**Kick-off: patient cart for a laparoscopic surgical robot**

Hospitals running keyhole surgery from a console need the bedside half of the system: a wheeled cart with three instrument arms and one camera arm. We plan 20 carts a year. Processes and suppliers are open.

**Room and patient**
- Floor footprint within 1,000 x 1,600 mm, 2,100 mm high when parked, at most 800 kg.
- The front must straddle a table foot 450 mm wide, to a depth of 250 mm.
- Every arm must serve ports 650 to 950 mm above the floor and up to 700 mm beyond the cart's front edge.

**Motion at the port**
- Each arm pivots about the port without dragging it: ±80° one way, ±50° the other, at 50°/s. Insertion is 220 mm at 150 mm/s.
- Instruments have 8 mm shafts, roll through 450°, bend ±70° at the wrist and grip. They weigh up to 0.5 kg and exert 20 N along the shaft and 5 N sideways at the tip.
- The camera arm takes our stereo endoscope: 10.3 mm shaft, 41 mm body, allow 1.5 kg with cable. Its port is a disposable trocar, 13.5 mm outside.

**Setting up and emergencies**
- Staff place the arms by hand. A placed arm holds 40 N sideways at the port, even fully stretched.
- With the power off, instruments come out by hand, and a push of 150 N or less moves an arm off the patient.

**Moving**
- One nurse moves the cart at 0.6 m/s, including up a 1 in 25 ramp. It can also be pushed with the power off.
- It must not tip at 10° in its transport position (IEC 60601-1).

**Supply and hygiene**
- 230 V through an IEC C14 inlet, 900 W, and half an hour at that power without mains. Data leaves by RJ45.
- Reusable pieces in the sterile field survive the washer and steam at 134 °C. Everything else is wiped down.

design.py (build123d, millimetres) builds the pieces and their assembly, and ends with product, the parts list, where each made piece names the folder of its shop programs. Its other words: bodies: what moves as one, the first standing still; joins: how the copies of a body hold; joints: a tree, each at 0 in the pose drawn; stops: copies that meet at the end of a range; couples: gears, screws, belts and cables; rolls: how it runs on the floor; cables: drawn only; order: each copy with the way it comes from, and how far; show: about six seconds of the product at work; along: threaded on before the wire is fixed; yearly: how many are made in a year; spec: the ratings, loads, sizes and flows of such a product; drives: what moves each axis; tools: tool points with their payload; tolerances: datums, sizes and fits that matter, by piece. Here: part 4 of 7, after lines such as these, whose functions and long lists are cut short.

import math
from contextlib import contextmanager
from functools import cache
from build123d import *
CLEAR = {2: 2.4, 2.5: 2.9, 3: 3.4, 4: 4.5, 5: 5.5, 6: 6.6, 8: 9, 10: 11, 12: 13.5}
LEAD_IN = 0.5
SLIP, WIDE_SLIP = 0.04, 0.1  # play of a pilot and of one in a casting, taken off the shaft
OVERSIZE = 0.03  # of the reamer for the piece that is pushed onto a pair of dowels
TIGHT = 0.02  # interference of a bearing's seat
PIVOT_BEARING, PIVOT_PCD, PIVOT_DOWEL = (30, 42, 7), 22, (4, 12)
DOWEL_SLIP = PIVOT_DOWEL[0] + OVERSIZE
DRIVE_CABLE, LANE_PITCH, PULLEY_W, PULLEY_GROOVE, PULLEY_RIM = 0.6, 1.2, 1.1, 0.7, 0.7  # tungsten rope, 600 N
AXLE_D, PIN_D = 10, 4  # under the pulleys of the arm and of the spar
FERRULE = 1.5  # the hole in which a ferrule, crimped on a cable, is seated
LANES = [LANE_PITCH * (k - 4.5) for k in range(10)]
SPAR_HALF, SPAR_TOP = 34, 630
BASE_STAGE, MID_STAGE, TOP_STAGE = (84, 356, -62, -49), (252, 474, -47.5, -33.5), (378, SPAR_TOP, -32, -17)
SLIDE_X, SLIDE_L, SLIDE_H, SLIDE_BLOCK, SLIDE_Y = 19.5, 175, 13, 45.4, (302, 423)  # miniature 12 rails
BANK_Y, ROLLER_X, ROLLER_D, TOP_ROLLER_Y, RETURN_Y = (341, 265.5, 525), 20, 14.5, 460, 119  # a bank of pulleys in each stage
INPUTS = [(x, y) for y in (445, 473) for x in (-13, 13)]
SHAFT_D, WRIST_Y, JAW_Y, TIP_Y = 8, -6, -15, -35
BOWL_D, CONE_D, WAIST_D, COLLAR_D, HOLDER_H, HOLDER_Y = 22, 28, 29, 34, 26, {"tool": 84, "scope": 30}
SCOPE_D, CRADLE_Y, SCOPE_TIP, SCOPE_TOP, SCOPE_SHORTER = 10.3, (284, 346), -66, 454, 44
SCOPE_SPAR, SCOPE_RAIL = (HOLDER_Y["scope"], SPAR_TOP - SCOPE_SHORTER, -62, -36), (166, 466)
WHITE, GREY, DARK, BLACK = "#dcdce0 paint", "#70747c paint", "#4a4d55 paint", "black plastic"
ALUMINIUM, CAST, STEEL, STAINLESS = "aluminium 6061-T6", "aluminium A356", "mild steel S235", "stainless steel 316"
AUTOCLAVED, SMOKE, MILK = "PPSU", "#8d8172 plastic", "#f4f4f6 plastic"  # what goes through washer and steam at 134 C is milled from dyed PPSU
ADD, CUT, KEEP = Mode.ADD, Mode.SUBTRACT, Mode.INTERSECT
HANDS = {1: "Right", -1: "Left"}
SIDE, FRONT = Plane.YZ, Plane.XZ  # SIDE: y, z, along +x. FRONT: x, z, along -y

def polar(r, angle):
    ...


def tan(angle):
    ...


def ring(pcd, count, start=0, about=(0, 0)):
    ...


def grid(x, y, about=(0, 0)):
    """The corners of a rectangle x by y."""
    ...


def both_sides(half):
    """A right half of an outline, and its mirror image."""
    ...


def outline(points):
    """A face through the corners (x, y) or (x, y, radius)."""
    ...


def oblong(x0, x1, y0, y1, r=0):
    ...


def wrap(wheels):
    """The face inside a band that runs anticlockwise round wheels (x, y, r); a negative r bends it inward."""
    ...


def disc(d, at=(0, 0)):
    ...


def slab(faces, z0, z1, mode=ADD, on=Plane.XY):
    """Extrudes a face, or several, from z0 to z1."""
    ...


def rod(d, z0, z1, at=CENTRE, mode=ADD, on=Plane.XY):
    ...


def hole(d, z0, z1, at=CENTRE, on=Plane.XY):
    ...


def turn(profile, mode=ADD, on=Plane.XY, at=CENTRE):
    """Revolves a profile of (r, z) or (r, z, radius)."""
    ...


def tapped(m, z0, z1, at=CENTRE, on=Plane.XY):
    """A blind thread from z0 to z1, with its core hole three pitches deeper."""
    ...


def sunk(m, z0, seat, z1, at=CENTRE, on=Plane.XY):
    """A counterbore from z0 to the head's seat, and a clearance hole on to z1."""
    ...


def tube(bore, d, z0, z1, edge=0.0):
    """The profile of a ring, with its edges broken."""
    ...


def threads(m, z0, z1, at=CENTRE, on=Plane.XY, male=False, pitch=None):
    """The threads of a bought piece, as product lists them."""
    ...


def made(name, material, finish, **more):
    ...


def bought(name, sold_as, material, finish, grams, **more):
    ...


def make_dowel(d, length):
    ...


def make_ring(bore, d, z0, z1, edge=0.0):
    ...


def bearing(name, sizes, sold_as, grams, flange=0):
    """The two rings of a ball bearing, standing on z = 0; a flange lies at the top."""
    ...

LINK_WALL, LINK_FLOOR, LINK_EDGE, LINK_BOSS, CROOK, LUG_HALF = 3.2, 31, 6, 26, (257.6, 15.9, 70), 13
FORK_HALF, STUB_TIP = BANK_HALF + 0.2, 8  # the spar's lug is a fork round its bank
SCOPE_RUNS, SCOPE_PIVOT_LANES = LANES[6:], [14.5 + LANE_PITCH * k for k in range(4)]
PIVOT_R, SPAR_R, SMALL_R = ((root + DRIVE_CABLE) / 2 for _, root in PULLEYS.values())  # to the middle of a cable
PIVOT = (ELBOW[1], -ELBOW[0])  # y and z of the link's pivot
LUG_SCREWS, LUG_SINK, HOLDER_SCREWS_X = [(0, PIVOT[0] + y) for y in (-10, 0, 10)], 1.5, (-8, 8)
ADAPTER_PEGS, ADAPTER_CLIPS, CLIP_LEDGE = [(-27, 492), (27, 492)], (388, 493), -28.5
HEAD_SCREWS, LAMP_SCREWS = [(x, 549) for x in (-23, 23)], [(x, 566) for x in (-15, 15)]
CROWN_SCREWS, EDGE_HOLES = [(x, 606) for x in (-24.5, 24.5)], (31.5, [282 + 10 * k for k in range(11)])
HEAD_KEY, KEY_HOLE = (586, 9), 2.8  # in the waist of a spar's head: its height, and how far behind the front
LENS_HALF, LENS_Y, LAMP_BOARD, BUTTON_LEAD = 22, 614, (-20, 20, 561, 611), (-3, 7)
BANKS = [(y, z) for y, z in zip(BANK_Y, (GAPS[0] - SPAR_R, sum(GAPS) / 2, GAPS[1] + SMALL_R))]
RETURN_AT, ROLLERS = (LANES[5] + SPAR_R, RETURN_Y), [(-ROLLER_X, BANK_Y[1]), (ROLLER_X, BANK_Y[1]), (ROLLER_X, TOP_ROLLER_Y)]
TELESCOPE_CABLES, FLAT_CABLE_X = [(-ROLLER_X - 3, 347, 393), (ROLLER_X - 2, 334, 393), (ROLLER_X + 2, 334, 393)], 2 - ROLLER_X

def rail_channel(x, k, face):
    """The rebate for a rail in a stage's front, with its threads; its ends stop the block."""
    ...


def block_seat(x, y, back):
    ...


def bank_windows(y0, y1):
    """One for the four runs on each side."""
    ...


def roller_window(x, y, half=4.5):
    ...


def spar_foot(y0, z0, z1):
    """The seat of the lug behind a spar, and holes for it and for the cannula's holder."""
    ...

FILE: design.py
@made("Idler stage", ALUMINIUM, WHITE)
def make_idler_stage():
    y0, y1, z0, z1 = MID_STAGE
    with BuildPart() as stage:
        slab(outline(both_sides([(SPAR_HALF, y0, 3), (SPAR_HALF, y1 - 1, 5), (0, y1 + 7, 90)])), z0, z1)
        rail_channel(-SLIDE_X, 1, z1)
        block_seat(SLIDE_X, SLIDE_Y[0], z0)
        sunk(3, z1, z1 - 4, z0, grid(20, 20, (SLIDE_X, SLIDE_Y[0])))
        slab(oblong(SLIDE_X - 11, SLIDE_X + 10, SLIDE_Y[0] + 28, TOP_ROLLER_Y - 15, 4), z1 - 8, z1, CUT)
        slab([*(roller_window(*spot) for spot in ROLLERS), *bank_windows(BANK_Y[1] - 9.5, BANK_Y[1] + 9.5)], z0, z1, CUT)
        hole(PIN_D, -SPAR_HALF, SPAR_HALF, BANKS[1:2], SIDE)
        hole(PIN_D, 8, SPAR_HALF, [(TOP_ROLLER_Y, BANKS[1][1])], SIDE)
        hole(FERRULE, z0, z1, [(LANES[4], BANK_Y[1] + 18)])
        x, row = EDGE_HOLES
        hole(2.2, z1 - 10.5, z1 - 8, [(-x, y) for y in row])
        hole(2.2, z1 - 2.5, z1, [(x, y) for y in row if abs(y - SLIDE_Y[0]) != 10])
    return stage.part


ROLLER_BORE = 8
made("Spar roller", "stainless steel 303", "stainless steel")(lambda: make_ring(ROLLER_BORE - TIGHT, ROLLER_D, -4.2, 4.2, 0.3))
bought("Roller bearing", "drawn cup needle bearing HK0408, 4 x 8 x 8, 1.76 kN", "bearing steel", "bright steel", 1.6)(lambda: make_ring(PIN_D + SLIP, ROLLER_BORE, -4, 4, 0.3))


def head_outline(lower=0):
    """The waisted top of a spar, from its right edge round to the lens's notch."""
    edge = [(SPAR_HALF, 566, 20), (SPAR_HALF - 5, HEAD_KEY[0], 16), (SPAR_HALF - 3, 606, 14), (SPAR_HALF - 6, SPAR_TOP, 4), (LENS_HALF + 0.1, SPAR_TOP), (LENS_HALF + 0.1, LENS_Y - 0.1, 3.2)]
    return [(x, y - lower, *r) for x, y, *r in edge]


SPOOL_FLOOR, SPOOL_BEARING, DRUM_D = -26, (4, 11, 4), 14
SPOOL_RINGS = bearing("Spool bearing", SPOOL_BEARING, "miniature ball bearing 694, 4 x 11 x 4, 0.95 kN", 1.7)
SPOOL_SEAT = SPOOL_FLOOR + 0.4
# For each input: the lanes of its two runs, their level, and the idler that turns the second toward the drum's far side
ROPE_IDLER, ROPE_IDLER_ROOT = (3, 12, 4), 10
ROPE_IDLER_UNIT = "stainless ball bearing with a grooved outer ring S623V, 3 x 12 x 4, 0.5 kN"
UPPER_ROW = [y > INPUTS[0][1] for _, y in INPUTS]
INPUT_LANES = [[math.copysign(LANES[k], x) for k in ((6, 7), (8, 9))[upper]] for (x, _), upper in zip(INPUTS, UPPER_ROW)]
STAGE_IDLERS = [(math.copysign((11.6, 12)[upper], x), y + 14, (-23, -21)[upper]) for (x, y), upper in zip(INPUTS, UPPER_ROW)]


@bought("Rope idler", ROPE_IDLER_UNIT, "stainless steel 440", "stainless steel", 1.8)
def make_rope_idler():
    r, half = ROPE_IDLER[1] / 2, ROPE_IDLER[2] / 2
    with BuildPart() as idler:
        turn([(3, -half), (r, -half), (r, -1.3), (ROPE_IDLER_ROOT / 2, -0.3), (ROPE_IDLER_ROOT / 2, 0.3), (r, 1.3), (r, half), (3, half)])
    return idler.part


bought("Rope idler hub", ROPE_IDLER_UNIT, "stainless steel 440", "stainless steel", 0.5)(lambda: make_ring(ROPE_IDLER[0], 5.6, -ROPE_IDLER[2] / 2, ROPE_IDLER[2] / 2))
ROPE_IDLER_RINGS = ("Rope idler hub", "Rope idler")


@made("Tool stage", ALUMINIUM, WHITE)
def make_tool_stage():
    y0, y1, z0, z1 = TOP_STAGE
    with BuildPart() as stage:
        slab(outline(both_sides([(SPAR_HALF, y0, 4), *head_outline()])), z0, z1)
        block_seat(-SLIDE_X, SLIDE_Y[1], z0)
        slab(outline(both_sides([(32.4, 406, 3.2), (32.4, 485, 3.2), (21, 485), (21, 496, 3.2), (11, 496), (11, 503, 3.2)])), SPOOL_FLOOR, z1, CUT)
        hole(CLEAR[3], z0, z1, grid(20, 20, (-SLIDE_X, SLIDE_Y[1])))
        rod(6, SPOOL_FLOOR, SPOOL_SEAT, INPUTS)
        rod(SPOOL_BEARING[0] - SLIP, SPOOL_FLOOR, SPOOL_SEAT + SPOOL_BEARING[2] - 0.2, INPUTS)
        for x, y, level in STAGE_IDLERS:
            rod(5.4, SPOOL_FLOOR, level - ROPE_IDLER[2] / 2, [(x, y)])
            hole(ROPE_IDLER[0], z0, z1, [(x, y)])
        slab(bank_windows(497, BANK_Y[2] + 7), z0, z1 - 3, CUT)
        hole(PIN_D, -SPAR_HALF, SPAR_HALF, BANKS[2:], SIDE)
        hole(2.2, z0, z1, [(x, y) for x, _, y in TELESCOPE_CABLES])
        hole(4.2, z1 - 5, z1, ADAPTER_PEGS)
        slab([oblong(*sorted((side * (SPAR_HALF - 1), side * 45)), y - 7.5, y + 7.5, 3.2) for side in (1, -1) for y in ADAPTER_CLIPS], z0, CLIP_LEDGE, CUT)
        slab(oblong(-27, 27, 544, 568, 3.2), z0, z0 + 3.5, CUT)
        slab(oblong(-24.2, 24.2, 550, LENS_Y + 4, 3.2), z0, z0 + 3.5, CUT)
        slab(oblong(-28, 28, 601, 611, 3.2), z0, z0 + 3.5, CUT)
        tapped(2, z0 + 3.5, z0 + 10.5, CROWN_SCREWS)
        slab(oblong(-21.5, 21.5, 559, LENS_Y + 4, 3.2), z0, z1 - 4, CUT)
        slab(outline([(-21.2, 370), (-21.2, 387, 3.2), (9, 387), (9, 548), (15.5, 548), (15.5, 380.5, 3.2), (-14.7, 380.5), (-14.7, 370)]), z0, z0 + 1.5, CUT)  # way for the flat cable
        slab(oblong(9, 15.5, 538, 564, 3.2), z0, z0 + 4.5, CUT)
        hole(2, z0, z1, HEAD_SCREWS + LAMP_SCREWS)
        hole(KEY_HOLE, -SPAR_HALF, SPAR_HALF, [(HEAD_KEY[0], z1 - HEAD_KEY[1])], SIDE)
        slab(oblong(-40, 40, 559.5, 561), z1 - 0.4, z1, CUT)  # seam
        slab([oblong(-40, 40, y, y + 1.5) for y in (455, 510)], z0, z0 + 0.4, CUT)  # seams
    return stage.part


@made("Head cover", "PA12", WHITE)
def make_head_cover():
    z0 = TOP_STAGE[2]
    with BuildPart() as cover:
        slab([oblong(-26.6, 26.6, 544.4, 567.6, 3), oblong(-23.8, 23.8, 550, LENS_Y - 0.5, 1), oblong(-27.7, 27.7, 601.3, 610.7, 3)], z0, z0 + 3.5)
        sunk(2, z0, z0 + 2, z0 + 3.5, HEAD_SCREWS + CROWN_SCREWS)
    return cover.part


@made("Spar lens", "acrylic", "#eef0ff clear")
def make_spar_lens():
    with BuildPart() as lens:
        slab(outline(both_sides([(LENS_HALF, LENS_Y, 3.5), (LENS_HALF, SPAR_TOP), (LENS_HALF - 5, SPAR_TOP), (LENS_HALF - 5, LENS_Y + 5, 1)])), 0, 15)
        hole(3, -LENS_Y, -LENS_Y - 5, [BUTTON_LEAD], FRONT)
    return lens.part


@bought("Clutch button", "sealed push button 34 x 12 x 15, 24 V", "plastic", "#d4d4e0 plastic", 7)
def make_clutch_button():
    with BuildPart() as button:
        slab(oblong(5.1 - LENS_HALF, LENS_HALF - 5.1, LENS_Y + 5.1, SPAR_TOP, 1.2), 0, 15)
        rod(11, -SPAR_TOP, -SPAR_TOP - 2.5, [(0, 7.5)], on=FRONT)
    return button.part


@bought("Head key", "sealed membrane key 22 x 9 with adhesive back, 24 V", "plastic", "#b9bbc2 plastic", 1)
def make_head_key():
    """One on each side of the head; both are wired across the clutch button."""
    with BuildPart() as key:
        slab(oblong(HEAD_KEY[0] - 11, HEAD_KEY[0] + 11, -4.5, 4.5, 4.4), 20, 40, on=SIDE)
        for grown, mode in ((1.2, KEEP), (0, CUT)):
            slab(outline(both_sides([(x + grown, *rest) for x, *rest in [(SPAR_HALF, 500), *head_outline()]])), -5, 5, mode)
    return key.part


@made("Spar lamp board", "FR4", "green")
def make_spar_lamp_board():
    x0, x1, y0, y1 = LAMP_BOARD
    with BuildPart() as board:
        slab(outline([(x0 + 2, 0), (x1 - 2, 0), (x1, 2), (x1, y1 - y0), (x0, y1 - y0), (x0, 2)]), 0, 1.6)
        hole(2.2, 0, 1.6, [(x, y - y0) for x, y in LAMP_SCREWS])
    return board.part


@made("Spar lug", ALUMINIUM, WHITE)
def make_spar_lug():
    """A fork: its -x cheek is screwed and doweled to the link pulley, through holes in the other."""
    back, screws = BASE_STAGE[2] + LUG_SINK, ring(PIVOT_PCD, 4, 45, PIVOT)
    with BuildPart() as lug:
        slab(wrap([(PIVOT[0] - 30, back - 2, 2), (*PIVOT, 21), (PIVOT[0] + 30, back - 2, 2)]), -LUG_HALF, LUG_HALF, on=SIDE)
        slab(oblong(-FORK_HALF, FORK_HALF, PIVOT[0] - 40, PIVOT[0] + 40), back - 14, PIVOT[1] - 30, CUT)
        hole(AXLE_D, 0, LUG_HALF, [PIVOT], SIDE)
        hole(STUB_TIP, -LUG_HALF, 0, [PIVOT], SIDE)
        sunk(4, LUG_HALF, -FORK_HALF - 4.2, -LUG_HALF, screws, SIDE)
        hole(DOWEL_SLIP, -LUG_HALF, 0, ring(PIVOT_PCD, 2, 0, PIVOT), SIDE)
        tapped(4, back, back - 10.5, LUG_SCREWS)
    return lug.part


CLAMP_AT, HOLDER_BACK, JAW_BACK, THROAT = 25, -BASE_STAGE[3], 36.5, 25
WAIST_FLAT = 13.2  # on the back of a cannula's waist; it turns the gas tap to the front
# A cannula's white collar insulates it from the arm. The drape's pocket lies between collar and clamp, and is left off here
COLLAR_RIM, CLAMP_R, CLAMP_FACE = 2, 20.5, 2.3
CLAMP_HALF = HOLDER_H / 2 - COLLAR_RIM


def holder_blank():
    """Holder and jaw together, which close on the collar from both sides: z runs up the cannula, y back to the spar."""
    with BuildPart(mode=Mode.PRIVATE) as blank:
        with BuildSketch() as plan:
            Circle(CLAMP_R)
            add(oblong(-13, 13, 0, HOLDER_BACK))
            fillet(plan.vertices().filter_by(lambda v: 5 < v.Y < 20), 5.5)
        slab(plan.face(), -CLAMP_HALF, CLAMP_HALF)
        with BuildSketch(mode=Mode.PRIVATE) as room:
            Circle((WAIST_D + SLIP) / 2)
            add(oblong(-20, 20, WAIST_FLAT + SLIP / 2, 20), mode=CUT)
            add([oblong(-THROAT / 2, THROAT / 2, -30, 0), oblong(-30, 30, -30, -11.5)])
        slab(room.face(), -CLAMP_HALF, CLAMP_HALF, CUT)
    return blank.part


@made("Cannula holder", ALUMINIUM, WHITE)
def make_cannula_holder():
    with BuildPart() as holder:
        add(holder_blank())
        slab(oblong(-CLAMP_FACE, 30, -30, JAW_BACK + 0.1, 3.2), -CLAMP_HALF, CLAMP_HALF, CUT)
        hole(5, -CLAMP_FACE, -14, [(CLAMP_AT, 0)], SIDE)
        tapped(4, -HOLDER_BACK, 8 - HOLDER_BACK, [(x, 0) for x in HOLDER_SCREWS_X], FRONT)
    return holder.part


@made("Cannula jaw", ALUMINIUM, WHITE)
def make_cannula_jaw():
    """Rocks on its heel onto the collar's waist. Two turns of the wing screw open the throat, and the sealed cannula comes out to the front."""
    face = CLAMP_FACE
    with BuildPart() as jaw:
        add(holder_blank())
        slab(outline([(face, -30), (30, -30), (30, JAW_BACK), (-face, JAW_BACK, 3.5), (-face, JAW_BACK - 5), (face, JAW_BACK - 6.8, 3.2)]), -CLAMP_HALF, CLAMP_HALF, KEEP)
        hole(CLEAR[5], 0, 14, [(CLAMP_AT, 0)], SIDE)
    return jaw.part


@bought("Clamp lever", "wing screw M5 x 25 with black grip", "steel and nylon", BLACK, 12, threads=threads(5, 0, -25, male=True))
def make_clamp_lever():
    with BuildPart() as lever:
        rod(5, -25, 0)
        rod(10, 0, 8)
        slab(oblong(-11.5, 11.5, 6, 18, 4), -5, 5, on=SIDE)
    return lever.part


CANNULA_D, CANNULA_BORE = 11, 9
TROCAR_SEAL = "disposable trocar seal with lip, duckbill and hand-worked gas tap"
BOWL_Z = (-17, HOLDER_H + 11)  # from the holder's underside
CANNULA_TIP = (0.45, 4)  # the taper that is ground on a tube's end


@made("Cannula tube", STAINLESS, "stainless steel")
def make_cannula_tube():
    r, bore, (drop, long), top = CANNULA_D / 2, CANNULA_BORE / 2, CANNULA_TIP, HOLDER_Y["tool"] + BOWL_Z[0] + 6
    with BuildPart() as part:
        turn([(bore, TIP_Y), (r - drop, TIP_Y), (r, TIP_Y + long), (r, top), (bore, top)])
    return part.part


@made("Cannula bowl", STAINLESS, "stainless steel")
def make_cannula_bowl():
    (low, high), r, seat, socket = BOWL_Z, BOWL_D / 2, BOWL_D / 2 + 0.025, CANNULA_D / 2 + 0.03
    with BuildPart() as bowl:
        turn([(socket, low), (socket + 1, low), (CONE_D / 2, -2), (CONE_D / 2, 0), (seat, 0), (seat, HOLDER_H - 1), (r - 0.1, HOLDER_H), (r - 0.1, high - 0.5), (r - 0.6, high), (9, high), (9, high - 15),
              (CANNULA_BORE / 2, high - 25), (CANNULA_BORE / 2, low + 6), (socket, low + 6)])
    return bowl.part


@made("Cannula collar", AUTOCLAVED, MILK)
def make_cannula_collar():
    """Pressed on the bowl; the rims of its waist set the cannula's depth in the clamp."""
    bore, r, waist, low, high = BOWL_D / 2, COLLAR_D / 2, WAIST_D / 2, COLLAR_RIM - 0.1, HOLDER_H - COLLAR_RIM + 0.1
    with BuildPart() as collar:
        turn([(bore + LEAD_IN, 0), (r, 0), (r, low), (waist, low), (waist, high), (r, high), (r, HOLDER_H), (bore, HOLDER_H), (bore, LEAD_IN)])
        slab(oblong(-20, 20, WAIST_FLAT, 20), 0, HOLDER_H, CUT)
    return collar.part


@bought("Cannula cap", TROCAR_SEAL, "silicone", "#f2f3f7 rubber", 25)
def make_cannula_cap():
    """Stretched over the bowl, with a lip on the shaft; y points back to the spar, where it is flat."""
    low, high, grip, lip = HOLDER_H + 0.5, HOLDER_H + 25, BOWL_D / 2 - 0.5, SHAFT_D / 2 - 0.3
    with BuildPart() as cap:
        turn([(grip, low), (19, low), (22, low + 5, 3), (22, high, 6), (lip + 3, high), (lip, high - 3), (lip, high - 4), (8, high - 4), (8, BOWL_Z[1]), (grip, BOWL_Z[1])])
        slab(oblong(-30, 30, 15.5, 30), low, high, CUT)
        slab(oblong(-7, 7, low + 6, low + 16), 19, 24, CUT, FRONT)
        hole(2.5, 0, 20, [(0, BOWL_Z[1] + 3)], FRONT)  # gas way from the valve into the bowl
    return cap.part


@bought("Cap valve", TROCAR_SEAL, "plastic", "#2f5fae plastic", 1)
def make_cap_valve():
    with BuildPart() as valve:
        slab(oblong(-7, 7, HOLDER_H + 6.5, HOLDER_H + 16.5), 19, 24, on=FRONT)
    return valve.part


# The camera's port is a plastic trocar, which two jaws grip between its bowl and its top rib. Each rocks on its heel beside a block, drawn in by a flat lever
TROCAR = "disposable plastic trocar 11 x 90 with its seal housing"
TROCAR_D, TROCAR_BORE, TROCAR_Z = 13.5, 11.1, (HOLDER_H, 46, 62)  # from the holder's underside: its bowl, and the top of its seal
BLOCK_HALF, SCOPE_JAW_HALF, SCOPE_JAW_SLIT, SCOPE_JAW_BACK = 7, 20, 4.5, 15


@bought("Trocar", TROCAR, "polycarbonate", "#57507a plastic", 16)
def make_trocar():
    r, bore, (drop, long), (low, high, _), tip = TROCAR_D / 2, TROCAR_BORE / 2, CANNULA_TIP, TROCAR_Z, TIP_Y - HOLDER_Y["scope"]
    with BuildPart() as trocar:
        turn([(bore, tip), (r - drop, tip), (r, tip + long), (r, -2.5), (r + 1, -1), (r + 1, -0.1), (r, -0.1), (r, low), (r + 3, low), (19, low + 9, 6), (19, high), (17, high), (17, low + 10), (bore, low + 1)])
    return trocar.part


@bought("Trocar seal", TROCAR, "silicone", "#f2f3f7 rubber", 14)
def make_trocar_seal():
    (_, low, high), lip = TROCAR_Z, SCOPE_D / 2 - 0.3
    with BuildPart() as seal:
        turn([(14, low), (22, low), (22, high - 3, 7), (13, high - 2), (13, high), (lip + 3, high), (lip, high - 3), (lip, high - 4), (14, high - 6)])
    return seal.part


@made("Trocar block", ALUMINIUM, WHITE)
def make_trocar_block():
    half = HOLDER_H / 2
    with BuildPart() as block:
        slab(outline(both_sides([(BLOCK_HALF, TROCAR_D / 2 + 1.5, 2), (BLOCK_HALF, JAW_BACK + 0.1, 3.2), (13, JAW_BACK + 0.1), (13, HOLDER_BACK)])), -half, half)
        hole(5, -BLOCK_HALF, BLOCK_HALF, [(CLAMP_AT, 0)], SIDE)
        tapped(4, -HOLDER_BACK, 8 - HOLDER_BACK, [(x, 0) for x in HOLDER_SCREWS_X], FRONT)
    return block.part


@made("Trocar jaw", ALUMINIUM, WHITE)
def make_trocar_jaw():
    """The left one is the right one turned over."""
    half, face = HOLDER_H / 2, BLOCK_HALF + 1.5
    with BuildPart() as jaw:
        slab(outline([(SCOPE_JAW_SLIT, -13, 3.2), (SCOPE_JAW_HALF, -13, 11), (SCOPE_JAW_HALF, 9, 8), (SCOPE_JAW_BACK, 17, 6), (SCOPE_JAW_BACK, JAW_BACK, 3.2), (BLOCK_HALF, JAW_BACK, 3.5),
                      (BLOCK_HALF, JAW_BACK - 5), (face, JAW_BACK - 6.5, 3.2), (face, 6.5, 3.2), (SCOPE_JAW_SLIT, 6.5)]), -half, half)
        hole(TROCAR_D, -half, half)
        hole(CLEAR[5], 0, SCOPE_JAW_BACK, [(CLAMP_AT, 0)], SIDE)
    return jaw.part


@bought("Trocar lever", "adjustable flat clamping lever M5 x 14, 36 long, black", "steel and nylon", BLACK, 10, threads=threads(5, 0, -14, male=True))
def make_trocar_lever():
    with BuildPart() as lever:
        rod(5, -14, 0)
        rod(11, 0, 9)
        slab(wrap([(0, 0, 5.5), (0, 31, 4)]), 5.5, 9)
    return lever.part


# ---------------------------------------------------------------- instrument
ADAPTER_Z, CHASSIS_Z, HOUSING_TOP, HOUSING_HALF = (TOP_STAGE[3], -12), (-12, -8), 16, 28.5
HOUSING_LINE = [(12, 396, 5), (HOUSING_HALF, 432, 25), (HOUSING_HALF, 470, 40), (22, 490, 9)]
HOUSING_SCREWS, SHAFT_Y, DRUM_Y = [(0, 459), (0, 483)], (4, 428), (410.4, 421.6)
BARB_Y, LEVER_T, ROLL_IDLER_AT = (408, 414), 2.2, (-14.2, 421)  # two ball-bearing idlers turn the roll's cable onto its drum
# The sterile adapter clips on with the drape, which is bonded round its rim and is left off here. Four sprung discs are shut in it
ADAPTER_FLOOR, DISC_Z, DOG, DISC_SPRING = -16.3, (-14.3, -13.4, -12.2), (3, 12, 1.8), (4, -20.3)  # the dog's width, length and depth
DISC_LUG, DISC_LIFT = (11.6, -18.2), 2  # length and end of the lug in the drive spool; the disc's travel
PLATE_HALF, PLATE_Y, PLATE_TABS, PLATE_BUTTON = 23, (434, 484), (450, 468), (30.5, 36, 455, 463)
ADAPTER_Y, GUIDE_TOP, GUIDE_SCREWS = (384, 497), -7, [(side * 31.3, y) for side in (1, -1) for y in (401, 479)]
CONTACTS, CONTACT_Y, CONTACT_BLOCK = [3.96 * k for k in range(-3, 4)], (486.5, 503), (16.5, 507)  # the block's half width and top
# The instrument's bearings, seal and wrist
INPUT_BEARING, INPUT_BEARING_Z, CLAMP_DRUM = (4, 8, 2), (-8.7, 8.3), (10, 6.5)
SHAFT_BEARING, SHAFT_BEARING_Y, PLASTIC_TIGHT = (SHAFT_D, 12, 3.5), (399, 424), 0.03
WRIST_CABLE, SHAFT_BORE, SEAL_Y, FLUSH_AT = 0.5, 6.4, SHAFT_Y[0] + 6, (7.5, 5)  # tungsten rope, 400 N
WRIST_PIN, UPPER_PIN_Y, IDLER_LANES, WRIST_IDLER_R = 1.5, WRIST_Y + 4.5, (1.4, 2.3), 2
ROLL_DRUM_D = 13
ROLL_LEVEL = (ROLL_DRUM_D + WRIST_CABLE) / 2
WRIST_DRUM, JAW_DRUM, CABLE_WAY, CRIMP_SEAT = 4.3, 4.4, 1.05, 1.6
SEAL_HOLES = [(0.55, 2.2), (1.6, -0.4), (1.1, -1.4)]  # a wrist run, and an outer and an inner jaw run; the other three lie opposite
INPUT_RINGS = bearing("Input bearing", INPUT_BEARING, "open stainless miniature ball bearing SMR84, 4 x 8 x 2, 0.33 kN", 0.4)
SHAFT_RINGS = bearing("Shaft bearing", SHAFT_BEARING, "stainless miniature ball bearing SMR128, 8 x 12 x 3.5, 0.46 kN", 1)


def lever_peg(side, play=0.0):
    return oblong(*sorted((side * (22 - play), side * (25.4 + play))), 463.5 - play, 469.5 + play, 1.6 + play)


@made("Drive spool", "stainless steel 303", "stainless steel")
def make_drive_spool():
    """Stands on a bearing inside its drum, in the plane of the cable."""
    r, low, seat, neck, top, slot = DRUM_D / 2, SPOOL_SEAT, SPOOL_SEAT + SPOOL_BEARING[2], DISC_LUG[0] / 2 + 0.1, ADAPTER_FLOOR - 0.1, DOG[0] / 2 + 0.03
    with BuildPart() as spool:
        turn([(0, low), (r + 0.7, low), (r + 0.7, -25), (r, -25), (r, -19), (r + 0.7, -19), (r + 0.7, -17.4), (neck, -17.4), (neck, top), (0, top)])
        hole(SPOOL_BEARING[1] + SLIP, low, seat)
        hole(8.5, seat, seat + 0.4)
        for side in (1, -1):
            hole(FERRULE, 3.5 * side, 8 * side, [(0, -19)], SIDE)
        slab(oblong(-slot, slot, -neck - 0.3, neck + 0.3, 1.3), DISC_SPRING[1], top, CUT)
        hole(DISC_SPRING[0] + 0.3, DISC_SPRING[1], top)
    return spool.part


@made("Coupling disc", AUTOCLAVED, "white plastic")
def make_coupling_disc():
    """Its lug slides in the drive spool, and its dog springs into the instrument's spool when the drive has turned them into line. It insulates the one from the other."""
    (low, flange, top), (wide, long, high), (lug, end) = DISC_Z, DOG, DISC_LUG
    with BuildPart() as coupling:
        rod(16, low, flange)
        rod(long, flange, ADAPTER_Z[1] + high)
        slab([oblong(wide / 2, 7, -7, 7), oblong(-7, -wide / 2, -7, 7)], top, ADAPTER_Z[1] + high, CUT)
        slab(oblong(-wide / 2, wide / 2, -lug / 2, lug / 2, 1.2), end, low)
        hole(DISC_SPRING[0] + 0.4, end, low)
    return coupling.part


bought("Disc spring", "stainless compression spring 0.3 x 4 x 9 free, 0.36 N/mm", "stainless steel 304", "stainless steel", 0.1, flexible=True)(
    lambda: make_ring(DISC_SPRING[0] - 0.6, DISC_SPRING[0], 0, DISC_Z[0] - DISC_SPRING[1]))


def plate_plan(play=0.0, tabs=PLATE_BUTTON[1]):
    """The release plate, with a tab to each side of the instrument."""
    half, (y0, y1), (t0, t1), r = PLATE_HALF + play, PLATE_Y, PLATE_TABS, 3 + play
    return outline(both_sides([(half, y0 - play, r), (half, t0 - play, 2), (tabs, t0 - play), (tabs, t1 + play), (half, t1 + play, 2), (half, y1 + play, r)]))


@made("Instrument adapter", AUTOCLAVED, SMOKE)
def make_instrument_adapter():
    (z0, z1), (y0, y1), (block, top), arm, barb = ADAPTER_Z, ADAPTER_Y, CONTACT_BLOCK, SPAR_HALF + 1.1, SPAR_HALF - 0.5
    with BuildPart() as adapter:
        slab(outline(both_sides([(SPAR_HALF, y0), (SPAR_HALF, y1), (block, y1, 2), (block, top, 2)])), z0, z1)
        slab(plate_plan(0.3, 40), ADAPTER_FLOOR, z1, CUT)
        for side in (1, -1):
            clip = [(SPAR_HALF - 1, z1), (arm + 1.3, z1), (arm + 1.3, CLIP_LEDGE - 3), (arm - 0.6, CLIP_LEDGE - 3), (barb, CLIP_LEDGE - 0.7), (barb, CLIP_LEDGE - 0.05), (arm, CLIP_LEDGE - 0.05, 1.05),
                    (arm, z0, 1.05), (SPAR_HALF - 1, z0)]
            for y in ADAPTER_CLIPS:
                slab(outline([(side * x, *rest) for x, *rest in clip]), -y - 4, 4 - y, on=FRONT)
        rod(3.9, z0 - 4, z0, ADAPTER_PEGS)
        hole(DISC_LUG[0] + 0.8, z0, z1, INPUTS)
        hole(CLEAR[2], z0, z1, GUIDE_SCREWS)
        hole(4.2, z0, z0 + 2.2, GUIDE_SCREWS)
        # the contacts lie in grooves, and their header in a window
        slab([oblong(x - 0.8, x + 0.8, CONTACT_Y[0] - 1, CONTACT_Y[1], 0.78) for x in CONTACTS], z1 - 1.2, z1, CUT)
        slab(oblong(CONTACTS[0] - 2, CONTACTS[-1] + 2, CONTACT_Y[1] - 4, CONTACT_Y[1] + 2, 1.6), z0, z1, CUT)
    return adapter.part


@bought("Contact block", "right-angle pin header, 7 ways at 3.96, gilt, in PPS for 260 C", "brass and PPS", "gold", 2)
def make_contact_block():
    """Passes the instrument's identity through the sterile barrier. The instrument's memory and the spring pins on both sides are left off"""
    (z0, z1), (y0, y1), pin = ADAPTER_Z, CONTACT_Y, 0.57
    with BuildPart() as header:
        slab(oblong(CONTACTS[0] - 2, CONTACTS[-1] + 2, y1 - 4, y1 + 2, 1.6), z0 + 0.5, z1 - 2.5)
        slab([oblong(x - pin, x + pin, y0, y1 + pin) for x in CONTACTS], z1 - 1.2, z1 - 0.1)
        slab([oblong(x - pin, x + pin, y1 - pin, y1 + pin) for x in CONTACTS], z0 + 0.1, z1 - 1.2)
    return header.part


@made("Adapter guide", AUTOCLAVED, SMOKE)
def make_adapter_guide():
    """Screwed on the adapter: the instrument slides down under its lips to the stop, and its arms keep the release plate in."""
    z0, (y0, y1), way, lip, (x0, _, b0, b1) = ADAPTER_Z[1], ADAPTER_Y, HOUSING_HALF + 0.25, (-8.6, -6.4), PLATE_BUTTON
    with BuildPart() as guide:
        slab(oblong(-SPAR_HALF, SPAR_HALF, y0 + 1, y1 - 1, 2), z0, 2)
        slab(oblong(-40, 40, 424, y1), GUIDE_TOP, 2, CUT)
        slab(outline(both_sides([(10, 393.5, 2), (13, 397.7), (25, 397.7, 2), (25, 424), (way, 424), (way, y1)])), z0, 2, CUT)
        slab(oblong(-way, way, 397.7, 440, 2), z0, lip[0], CUT)
        slab(oblong(-way, way, 397.7, 440, 2), lip[1], 2, CUT)
        slab(oblong(-17, 17, y0, 400), lip[1], 2, CUT)
        for side in (1, -1):
            slab(oblong(*sorted((side * 20, side * (HOUSING_HALF + 2.6))), BARB_Y[0] - 2, BARB_Y[1] + 0.05, 0.8), lip[1], 2, CUT)
            slab(oblong(*sorted((side * (x0 + 1.6), side * 40)), b0 - 0.4, b1 + 0.4, 1.6), z0, GUIDE_TOP, CUT)
        hole(2, z0, GUIDE_TOP, GUIDE_SCREWS[1::2])
        hole(2, z0, 2, GUIDE_SCREWS[::2])
    return guide.part


@made("Release plate", AUTOCLAVED, SMOKE)
def make_release_plate():
    """Rides on the four discs. Its buttons press them all out of the instrument, at any angle and without power: wrist and jaws go slack, and it can be drawn out."""
    (_, low, top), (x0, x1, b0, b1) = DISC_Z, PLATE_BUTTON
    with BuildPart() as plate:
        slab(plate_plan(), low, top)
        slab(oblong(-x1, x1, b0 + 0.5, b1 - 0.5), low - 0.8, low)
        slab([oblong(*sorted((side * (x0 + 2), side * x1)), b0, b1, 1.6) for side in (1, -1)], top, GUIDE_TOP + DISC_LIFT + 0.5)
        slab([oblong(*sorted((side * (HOUSING_HALF + 1), side * (x0 + 1))), *PLATE_TABS) for side in (1, -1)], top, ADAPTER_Z[1])
        hole(DOG[1] + 0.5, low - 1, top, INPUTS)
        hole(16.6, low - 1, low, INPUTS)
    return plate.part


@made("Instrument chassis", AUTOCLAVED, SMOKE)
def make_instrument_chassis():
    (z0, z1), seat, idler = CHASSIS_Z, INPUT_BEARING_Z[0], -ROLL_LEVEL - ROPE_IDLER[2] / 2
    with BuildPart() as chassis:
        slab(outline(both_sides(HOUSING_LINE)), z0, z1)
        slab(oblong(-HOUSING_HALF, HOUSING_HALF, 398, 440, 2), z0, z1 - 1)
        slab([oblong(-8, 8, SHAFT_BEARING_Y[0], DRUM_Y[0] - 0.3), oblong(-8, 8, DRUM_Y[1] + 0.3, SHAFT_Y[1])], z1 - 2, 8)
        hole(ROPE_IDLER[1] + 1, idler - 0.5, 8, [ROLL_IDLER_AT])
        rod(15, z1, seat + INPUT_BEARING[2], INPUTS)
        slab([lever_peg(side) for side in HANDS], z0, z1, CUT)
        hole(ROPE_IDLER[0], z0, z1, [ROLL_IDLER_AT])
        hole(SHAFT_D + 2.4, -390, -430, on=FRONT)
        hole(SHAFT_BEARING[1] - PLASTIC_TIGHT, -390, -SHAFT_BEARING_Y[0] - SHAFT_BEARING[2], on=FRONT)
        hole(SHAFT_BEARING[1] - PLASTIC_TIGHT, -SHAFT_BEARING_Y[1], -430, on=FRONT)
        hole(12.6, z0, seat - 0.1, INPUTS)
        hole(INPUT_BEARING[1] - PLASTIC_TIGHT, z0, 0, INPUTS)
        sunk(2, z0, z0 + 2.2, z1, HOUSING_SCREWS)
    return chassis.part

@made("Instrument cover", AUTOCLAVED, MILK)
def make_instrument_cover():
    floor, roof, seat = CHASSIS_Z[1], HOUSING_TOP - 2.5, INPUT_BEARING_Z[1]
    with BuildPart() as cover:
        slab(outline(both_sides(HOUSING_LINE)), floor, HOUSING_TOP)
        fillet(cover.faces().sort_by(Axis.Z)[-1].edges(), 4)
        with BuildSketch(mode=Mode.PRIVATE) as room:
            add(offset(outline(both_sides(HOUSING_LINE)), -2, mode=Mode.PRIVATE).face())
            add([disc(6, HOUSING_SCREWS[0]), oblong(-3, 3, HOUSING_SCREWS[1][1] - 3, 495, 2.9)], mode=CUT)
            fillet(room.vertices().filter_by(lambda v: abs(v.X) < 3.1 and v.Y > 487), 2.1)
        slab(room.face(), floor, seat + 1, CUT)
        rod(6, ROLL_LEVEL + ROPE_IDLER[2] / 2, roof, [ROLL_IDLER_AT])
        slab([disc(12, spot) for spot in INPUTS], seat, seat + 1)
        hole(ROPE_IDLER[0] + OVERSIZE, 0, ROLL_LEVEL + 6, [ROLL_IDLER_AT])
        hole(INPUT_BEARING[1] + OVERSIZE, seat, seat + INPUT_BEARING[2], INPUTS)
        hole(6.2, seat, seat + INPUT_BEARING[2] + 0.5, INPUTS)
        hole(ROPE_IDLER[1] + 0.6, floor, ROLL_LEVEL + ROPE_IDLER[2] / 2, [ROLL_IDLER_AT])
        hole(4 - PLASTIC_TIGHT, -485, -491, [FLUSH_AT], FRONT)
        tapped(2, floor, floor + 7, HOUSING_SCREWS)
        slab(oblong(-4.6, 4.6, -10, 4.6), -390, -400, CUT, FRONT)
        for inner, y0, y1, top in ((21.4, 416, 471, -5.5), (24.5, 416, 471, 0.5), (24.5, 435.5, 460.5, HOUSING_TOP - 4.2)):
            slab([oblong(*sorted((side * inner, side * 40)), y0, y1, 2.1 * (top > seat)) for side in HANDS], floor, top, CUT)
    return cover.part


def release_lever(side):
    """A springy arm whose barb catches in the adapter; pressing its pad lets go. Its peg is pressed into the chassis, and the cover lies over its root."""
    x = HOUSING_HALF
    with BuildPart() as lever:
        slab(outline([(side * a, *b) for a, *b in ((x - LEVER_T, BARB_Y[0]), (x - 0.2, BARB_Y[0]), (x + 1.55, BARB_Y[1] - 1), (x + 1.55, BARB_Y[1]), (x, BARB_Y[1]), (x, 470), (x - 3.5, 470),
                                                    (x - 3.5, 463), (x - LEVER_T, 463))]), -6, 0)
        slab(oblong(*sorted((side * 21.7, side * (x - 1))), 463, 470), CHASSIS_Z[1], -6)
        slab(lever_peg(side, PLASTIC_TIGHT / 2), CHASSIS_Z[0] + 0.5, CHASSIS_Z[1])
        slab(oblong(*sorted((side * (x - LEVER_T), side * (x + 1))), 437, 459, 1), -6, 11.5)
    return lever.part


for lever_side, lever_name in HANDS.items():
    made(f"{lever_name} release lever", AUTOCLAVED, BLACK)(lambda side=lever_side: release_lever(side))


@made("Input spool", "stainless steel 303", "stainless steel")
def make_input_spool():
    (low, high), face, r = INPUT_BEARING_Z, CHASSIS_Z[0], (INPUT_BEARING[0] + 0.01) / 2
    top = high + INPUT_BEARING[2]
    with BuildPart() as spool:
        turn([(0, face), (6, face), (6, low - 0.3), (2.6, low - 0.3), (2.6, low), (r, low), (r, top - 0.3), (r - 0.3, top), (0, top)])
        slab(oblong(-DOG[0] / 2 - 0.03, DOG[0] / 2 + 0.03, -12, 12), face, face + DOG[2] + 0.1, CUT)
    return spool.part


@made("Clamp drum", "stainless steel 303", "stainless steel")
def make_clamp_drum():
    """Each run of a loop ends on a drum of its own; the two are turned against each other to tension it, and then set."""
    d, high = CLAMP_DRUM
    with BuildPart() as drum:
        turn(tube(INPUT_BEARING[0] + 0.03, d, 0, high))
        hole(3, 0, d, [(0, high / 2)], SIDE)
        hole(FERRULE, 2.2 - d / 2, -d, [(0, high / 2)], SIDE)
    return drum.part


SHAFT_SEAT = (SHAFT_D - 0.05, SHAFT_BEARING_Y[0] - 0.2)  # its upper end is ground for the bearings and the drum


@made("Instrument shaft", "stainless steel 304", "blackened steel")
def make_instrument_shaft():
    (y0, y1), (seat, step) = SHAFT_Y, SHAFT_SEAT
    with BuildPart() as shaft:
        turn([(SHAFT_BORE / 2, y0), (SHAFT_D / 2, y0), (SHAFT_D / 2, step), (seat / 2, step), (seat / 2, y1), (SHAFT_BORE / 2, y1)])
    return shaft.part


@bought("Shaft seal", "silicone septum 6.6 x 3", "silicone", "#f2f3f7 rubber", 0.1)
def make_shaft_seal():
    """Pierced by the six cables, it keeps the gas in the patient."""
    with BuildPart() as seal:
        rod(SHAFT_BORE + 0.2, 0, 3)
        hole(WRIST_CABLE, 0, 3, [(side * x, side * y) for x, y in SEAL_HOLES for side in (1, -1)])
    return seal.part


@bought("Flush port", "stainless female luer lock ISO 80369-7 with a spigot for 1.6 tube", "stainless steel", "stainless steel", 1.2)
def make_flush_port():
    with BuildPart() as port:
        turn([(0.8, -2.5), (2, -2.5), (2, 0), (3.3, 0), (3.3, 6), (3.9, 6), (3.9, 7.5), (2.15, 7.5), (1.95, 1), (0.8, 1)])
    return port.part


@made("Roll drum", "stainless steel 303", "stainless steel")
def make_roll_drum():
    with BuildPart() as drum:
        turn(tube(SHAFT_D, ROLL_DRUM_D, *DRUM_Y, 0.3))
        hole(FERRULE, 0, 7, [(0, sum(DRUM_Y) / 2)], SIDE)
    return drum.part


@made("Shaft fairlead", "stainless steel 420", "stainless steel")
def make_shaft_fairlead():
    """A hard, polished trumpet that leads the cables of wrist and jaws into the shaft on a radius of twelve times their thickness."""
    top, bore, spigot = SHAFT_Y[1], 2.6, (SHAFT_BORE - WIDE_SLIP) / 2
    flare = polar(6, 30)
    with BuildPart() as bush:
        turn([(bore, top - 4), (spigot, top - 4), (spigot, top), (4.6, top), (6, top + 3), (6, top + 5.3), (bore + flare[1] + 0.2, top + 5.3), (bore, top + 6 * tan(30), 5.9)])
    return bush.part


# The wrist: z runs up the shaft, and the first pin lies along x
@made("Wrist clevis", STAINLESS, "stainless steel")
def make_wrist_clevis():
    half, spigot, bore = IDLER_LANES[1] + 0.5, SHAFT_BORE / 2 - 0.03, 2.55
    with BuildPart() as clevis:
        turn([(bore, WRIST_Y - 3), (SHAFT_D / 2, WRIST_Y - 3), (SHAFT_D / 2, SHAFT_Y[0]), (spigot, SHAFT_Y[0]), (spigot, SEAL_Y), (bore, SEAL_Y)])
        slab(oblong(-half, half, -5, 5), WRIST_Y - 4, SHAFT_Y[0] - 1.2, CUT)
        hole(WRIST_PIN, -5, 5, [(0, WRIST_Y), (0, UPPER_PIN_Y)], SIDE)
    return clevis.part


@made("Wrist idler", "phosphor bronze", "bronze")
def make_wrist_idler():
    """Each jaw run crosses from an idler on the upper pin to one on the wrist's, and so stays wrapped as the wrist bends."""
    bore, root, rim, groove = (WRIST_PIN + 0.1) / 2, WRIST_IDLER_R - WRIST_CABLE / 2, WRIST_IDLER_R + 0.2, WRIST_CABLE / 2
    with BuildPart() as idler:
        turn([(bore, -0.43), (rim, -0.43), (rim, -groove), (root, -groove), (root, groove), (rim, groove), (rim, 0.43), (bore, 0.43)])
    return idler.part


made("Wrist spacer", "phosphor bronze", "bronze")(lambda: make_ring(WRIST_PIN + 0.1, 2.6, -0.9, 0.9))
WRIST_CRIMP, JAW_CRIMP = WRIST_Y - (WRIST_DRUM + CABLE_WAY) / 2, -(JAW_DRUM + CABLE_WAY) / 2


@made("Jaw clevis", STAINLESS, "stainless steel")
def make_jaw_clevis():
    """Its tongue is the wrist's drum: the loop lies in a way on each side, and its crimp in the hole where the two meet."""
    with BuildPart() as clevis:
        slab(outline([(-2.9, WRIST_Y + 2.9, 2.9), (2.9, WRIST_Y + 2.9, 2.9), (2.9, JAW_Y + 3.6), (-2.9, JAW_Y + 3.6)]), -0.9, 0.9, on=SIDE)
        for side in (1, -1):
            slab(wrap([(0, JAW_Y, 2.7), (0, JAW_Y + 4.6, 0.9)]), side * 1.6, side * 2.9, on=FRONT)
            with BuildSketch(mode=Mode.PRIVATE) as way:
                add(disc(WRIST_DRUM + 2 * CABLE_WAY, (0, WRIST_Y)))
                add([disc(WRIST_DRUM, (0, WRIST_Y)), oblong(*sorted((0, -side * 5)), WRIST_Y - 5, WRIST_Y + 5)], mode=CUT)
            slab(way.face(), side * 0.25, side * 0.9, CUT, SIDE)
        hole(CRIMP_SEAT, -1, 1, [(0, WRIST_CRIMP)], SIDE)
        hole(WRIST_PIN + 0.1, -3, 3, [(0, WRIST_Y)], SIDE)
        hole(WRIST_PIN, -4, 4, [(0, JAW_Y)], FRONT)
    return clevis.part


for pin_name, pin_length in (("Wrist pin", 8), ("Jaw pin", 6)):
    bought(pin_name, f"stainless parallel pin 1.5 x {pin_length}, A4", STAINLESS, "stainless steel", 0.1)(lambda length=pin_length: make_dowel(WRIST_PIN, length))


JAW_TIP = TIP_Y - JAW_Y + 1
JAW_WINDOW = oblong(JAW_TIP + 2, JAW_TIP + 9, -0.6, 0.6, 0.55)


@made("Jaw", "stainless steel 420", "stainless steel")
def make_jaw():
    """A fenestrated grasper's jaw; z lies along its pin. Its loop runs round the drum, between the flange and the clevis, and its crimp lies in a seat at the blade's root."""
    tip, flange = JAW_TIP, 0.6
    with BuildPart() as jaw:
        slab(wrap([(0, 0, 2.75), (0.85, -3.6, 0.85)]), 0.05, flange)
        slab(outline([(0, -2), (0, tip), (0.9, tip, 0.5), (1.8, -2)]), 0.05, 1.5)
        slab(outline([(0, -4.6), (0, tip), (0.9, tip, 0.5), (1.66, -4.6)]), -1.5, 0.05)
        hole(JAW_DRUM + 2 * CABLE_WAY, flange, 1.5)
        rod(JAW_DRUM, flange, 1.5)
        hole(CRIMP_SEAT, flange, 1.5, [(0.6, JAW_CRIMP + 0.05)])
        hole(WRIST_PIN + 0.1, -2, 2)
        slab(JAW_WINDOW, -1, 2, CUT, SIDE)
        slab([oblong(tip + 1 + 2 * k, tip + 2.1 + 2 * k, -3, 3) for k in range(5)], 0, 0.2, CUT, SIDE)  # teeth
    return jaw.part


# ---------------------------------------------------------------- camera spar
SCOPE_COVER_SCREWS = [(x, y) for x in (-29.5, 29.5) for y in (215, 365, 512)]
SCOPE_RAIL_SCREWS = [SCOPE_RAIL[0] + 25 * (k + 0.5) for k in range((SCOPE_RAIL[1] - SCOPE_RAIL[0]) // 25)]
CLIP_SCREW, SCOPE_FLOOR, SCOPE_LINER, CRADLE_BORE = (490, -46), SCOPE_SPAR[3] - 11, 0.5, 50
SCOPE_BANKS, SCOPE_LANES = [(y, SCOPE_FLOOR - 3) for y in (166, 466)], SCOPE_PIVOT_LANES[::-2]  # the lanes of insertion and of roll
CAMERA_SOCKET = (443, -50)  # on the spar's right side
CAMERA_SCREWS = [(CAMERA_SOCKET[0] + y, CAMERA_SOCKET[1]) for y in (-12, 12)]
FACE_TOP, FACE_T, FACE_SCREWS = 290, 3.5, [(x, y) for x in (-27, 27) for y in (115, 135, 203, 278)]
COLLAR_TOP, PLUNGER_Y, CRADLE_MIDDLE = CRADLE_Y[1] + 10, CRADLE_Y[1] + 5.5, sum(CRADLE_Y) / 2
SCOPE_BODY, SCOPE_BEAD, COLLAR_BORE, COLLAR_FLANGE, COLLAR_KEY = 41, 0.55, 44.6, (54, CRADLE_MIDDLE + 9, CRADLE_MIDDLE + 13), (0, 24.6)
JAW_GAP, JAW_R, JAW_EAR = 11, (29.5, 33), (39, 7)  # the cradle's jaws: half their opening, their radius between and over the ribs, the ears' reach and half thickness
# Under the cradle a barrel, crimped on the insertion rope, lies between two walls. Each run of the roll's rope turns up round a pulley,
# in a plane that touches the collar's groove, and a third pulley leads one of them round the collar's back
ROPE_LEVEL, ROPE_BARREL, CRADLE_TAB = SCOPE_BANKS[0][1] + SMALL_R, (3, 6), 16
ROLL_R, ROLL_RUN = (CRADLE_BORE - 2 + DRIVE_CABLE) / 2, 1.5
ROLL_LEAN = math.degrees(math.asin(ROLL_R / math.hypot(SCOPE_LANES[1], ROPE_LEVEL)) - math.atan2(SCOPE_LANES[1], -ROPE_LEVEL))
ROLL_PLANE = Plane((SCOPE_LANES[1], CRADLE_MIDDLE, ROPE_LEVEL), (0, 1, 0), (1, 0, -tan(ROLL_LEAN)))
ROLL_PULLEYS = [(side * (ROLL_RUN + SMALL_R), SMALL_R) for side in (-1, 1)]
BACK_PULLEY = Plane(ROLL_PLANE.from_local_coords((-ROLL_RUN, 16, -SMALL_R)), (1, 0, 0), (0, 1, 0))
CLIP_BORE, CLIP_AT, CLIP_HALF = 12.5, (10, 13), 20


def scope_outline():
    return outline(both_sides([(21, SCOPE_SPAR[0], 6), (SPAR_HALF, SCOPE_SPAR[0] + 44, 70), *head_outline(SCOPE_SHORTER)]))


@made("Scope spar", ALUMINIUM, WHITE)
def make_scope_spar():
    (y0, y1, z0, z1), lens = SCOPE_SPAR, LENS_Y - SCOPE_SHORTER
    with BuildPart() as spar:
        slab(scope_outline(), z0, z1)
        slab(oblong(-40, 40, y0, FACE_TOP + 0.3), z1 - FACE_T, z1, CUT)
        tapped(2, z1 - FACE_T, z1 - FACE_T - 5.5, FACE_SCREWS)
        slab(oblong(-21, 21, SCOPE_RAIL[0] - 0.5, SCOPE_RAIL[1] + 0.5, 3.2), SCOPE_FLOOR - SCOPE_LINER, z1, CUT)
        hole(3, z0, SCOPE_FLOOR, [(0, y) for y in SCOPE_RAIL_SCREWS])
        slab(oblong(-25, 25, 194, 528, 6), z0, SCOPE_FLOOR - 6, CUT)
        slab(oblong(20, 40, CAMERA_SOCKET[0] - 3.5, CAMERA_SOCKET[0] + 3.5), z0, z0 + 4, CUT)
        slab(oblong(-22, 22, 480, lens + 4, 3.2), z0, z1 - 4, CUT)
        slab(oblong(-40, 40, lens - 0.1, y1 + 1), z0, z1 - 15, CUT)
        slab(oblong(-40, 40, y0 - 1, y0 + HOLDER_H + 0.2), -HOLDER_BACK, z1, CUT)
        slab(oblong(14, 21, SCOPE_BANKS[0][0] - 9, SCOPE_BANKS[1][0] + 9, 3.2), SCOPE_FLOOR - SCOPE_LINER, z1, CUT)
        slab(oblong(14.5, 23, 144, 204, 3.2), z0, SCOPE_FLOOR - 6, CUT)
        slab([oblong(SCOPE_LANES[1] - 0.7, SCOPE_LANES[0] + 0.7, y - 11, y + 7, 1.55) for y, _ in SCOPE_BANKS], z0, z1, CUT)
        hole(PIN_D, 8, SPAR_HALF, SCOPE_BANKS, SIDE)
        spar_foot(y0, z0, z1)
        tapped(3, z0, z0 + 6, SCOPE_COVER_SCREWS)
        hole(2, z0, z1, [(x, y - SCOPE_SHORTER) for x, y in LAMP_SCREWS])
        hole(KEY_HOLE, -SPAR_HALF, SPAR_HALF, [(HEAD_KEY[0] - SCOPE_SHORTER, z1 - HEAD_KEY[1])], SIDE)
        tapped(3, SPAR_HALF, SPAR_HALF - 6, [CLIP_SCREW, *CAMERA_SCREWS], SIDE)
    return spar.part


@made("Scope spar face", "PA12", WHITE)
def make_scope_spar_face():
    """Covers the lug's screws, and frames the lower half of the rail's slot."""
    y0, _, _, z1 = SCOPE_SPAR
    with BuildPart() as face:
        slab(scope_outline(), z1 - FACE_T, z1)
        slab(oblong(-40, 40, y0 + HOLDER_H + 0.5, FACE_TOP), z1 - FACE_T, z1, KEEP)
        slab(oblong(-21.3, 21.3, SCOPE_RAIL[0] - 1, FACE_TOP + 10, 1), z1 - FACE_T, z1, CUT)
        sunk(2, z1, z1 - 2, z1 - FACE_T, FACE_SCREWS)
    return face.part


@made("Scope spar cover", "aluminium 5052-H32", WHITE)
def make_scope_spar_cover():
    with BuildPart() as cover:
        slab(outline(both_sides([(SPAR_HALF - 0.5, 206, 3), (SPAR_HALF - 0.5, 522, 8), (27.5, 540, 8), (27.5, LENS_Y - SCOPE_SHORTER - 1, 3)])), 0, 1.5)
        hole(CLEAR[3], 0, 1.5, SCOPE_COVER_SCREWS)
        slab(oblong(13.5, 20.5, 332, 384, 2.5), 0, 1.5, CUT)  # the upper drive cables pass in here
    return cover.part


@made("Scope spar liner", "stainless steel 304", "black paint")
def make_scope_spar_liner():
    """The black floor of the slot, clamped under the black rail."""
    (y0, y1), half = SCOPE_RAIL, 20.8
    with BuildPart() as liner:
        slab(oblong(-half, half, y0, y1, 3.2), -SCOPE_LINER, 0)
        slab([oblong(SCOPE_LANES[1] - 1, half, y - 11.5, y + 7.5) for y, _ in SCOPE_BANKS], -SCOPE_LINER, 0, CUT)
        hole(CLEAR[3], -SCOPE_LINER, 0, [(0, y) for y in SCOPE_RAIL_SCREWS])
    return liner.part


@made("Scope cradle", "PA12", BLACK)
def make_scope_cradle():
    (y0, y1), middle, back, under = CRADLE_Y, CRADLE_MIDDLE, SCOPE_FLOOR + SLIDE_H, SCOPE_FLOOR + 0.5
    lane, (barrel_d, barrel_l), slot = SCOPE_LANES[0], ROPE_BARREL, PULLEY_W / 2 + 0.25
    with BuildPart() as cradle:
        (waist, rib), (ear, thick), top = JAW_R, JAW_EAR, COLLAR_FLANGE[2]
        turn([(0, y0), (waist, y0, 2), (rib + 1, y0 + 9, 7), (waist, y0 + 21, 4), (rib + 1, y0 + 30, 7), (waist + 1, y0 + 38, 6), (waist + 2, top, 1.5), (0, top)], on=Plane((0, 0, 0), (1, 0, 0), (0, 1, 0)))
        slab(outline(both_sides([(21, back), (23.5, -16, 3)])), -y0, -top - 3, on=FRONT)
        for side in (1, -1):
            with BuildPart() as horn:
                slab(outline([(side * x, *rest) for x, *rest in ((25, top - 9), (ear - 4, top - 5, 5), (ear + 1, y1 - 7, 5), (ear - 7, y1 + 1, 4), (25, top + 5))]), -thick, thick)
                fillet(horn.edges().filter_by(lambda e: abs(e.center().Z) > thick - 0.1 and abs(e.center().X) > 25.1), 2.5)
        slab(oblong(13.8, 20.7, middle - CRADLE_TAB, middle + CRADLE_TAB), under, back)
        hole(CRADLE_BORE + 0.5, -y0, -y1, on=FRONT)
        hole(COLLAR_FLANGE[0] + 1, -COLLAR_FLANGE[1], -y1, on=FRONT)
        slab(outline(both_sides([(JAW_GAP + 9, y0 - 4), (JAW_GAP, y0 + 3, 5), (JAW_GAP, top - 7, 6), (JAW_GAP + 14, top + 1)])), 0, 40, CUT)
        sunk(3, 0, back + 4, back, grid(20, 20, (0, middle)))
        # the barrel's seat, and the slit for its rope
        seat = (barrel_d + WIDE_SLIP) / 2
        slab(outline([(SCOPE_LANES[1], under), (lane + seat, under), (lane + seat, ROPE_LEVEL + seat, seat), (SCOPE_LANES[1], ROPE_LEVEL + seat)]), -middle - barrel_l / 2 - 0.05, barrel_l / 2 + 0.05 - middle, CUT, FRONT)
        slab(oblong(lane - 0.45, lane + 0.45, y0, y1), under, ROPE_LEVEL + 0.45, CUT)
        # the roll's pulleys and their pins
        slab(outline(both_sides([(CRADLE_TAB + 1, -5), (CRADLE_TAB + 1, 1.5), (13, 1.5), (13, 11.6, 4), (3, 11.6), (3, 42)])), -slot, slot, CUT, ROLL_PLANE)
        hole(PIN_D, -5, 6, ROLL_PULLEYS, ROLL_PLANE)
        slab(outline([(-6.5, 7), (-6.5, 0), (-13.5, -14), (9.5, -14), (5, 7)]), -slot, slot, CUT, BACK_PULLEY)
        hole(PIN_D, -5, 5, on=BACK_PULLEY)
        hole(PIN_D + 0.4, 5, y1 - y0, on=BACK_PULLEY)
    return cradle.part


bought("Rope barrel", "stop sleeve 3 x 6, crimped on 0.6 rope, 400 N", "stainless steel", "stainless steel", 0.3)(lambda: make_ring(DRIVE_CABLE, ROPE_BARREL[0], -ROPE_BARREL[1] / 2, ROPE_BARREL[1] / 2))
bought("Spar shim", "shim ring DIN 988 4 x 8 x 1", "steel", "bright steel", 0.3)(lambda: make_ring(PIN_D + 0.1, 8, -0.5, 0.5))


@made("Scope collar", ALUMINIUM, "#77748a anodised")
def make_scope_collar():
    y0, r, middle, bore, (flange, seat, top) = CRADLE_Y[0], CRADLE_BORE / 2, CRADLE_MIDDLE, COLLAR_BORE / 2, COLLAR_FLANGE
    with BuildPart() as collar:
        turn([(bore, y0 - 5), (r - 0.5, y0 - 5), (r, y0 - 4.5), (r, y0 - 2.3), (r - 1.5, y0 - 2.3), (r - 1.5, y0 - 0.15), (r, y0 - 0.15), (r, middle - 3), (r - 1, middle - 3), (r - 1, middle + 3), (r, middle + 3),
              (r, seat + 0.1), (flange / 2, seat + 0.1), (flange / 2, top), (bore + LEAD_IN, top), (bore, top - LEAD_IN)])
        hole(2, top - 3.5, top, [COLLAR_KEY])
        hole(FERRULE, 0, -30, [(0, middle)], SIDE)
    return collar.part


@bought("Collar circlip", "stainless external circlip DIN 471 50 x 2", "stainless spring steel", "stainless steel", 10, flexible=True)
def make_collar_circlip():
    with BuildPart() as clip:
        turn(tube(CRADLE_BORE - 3, 57, 0, 2))
        slab(oblong(-2, 2, 0, 30), 0, 2, CUT)
    return clip.part
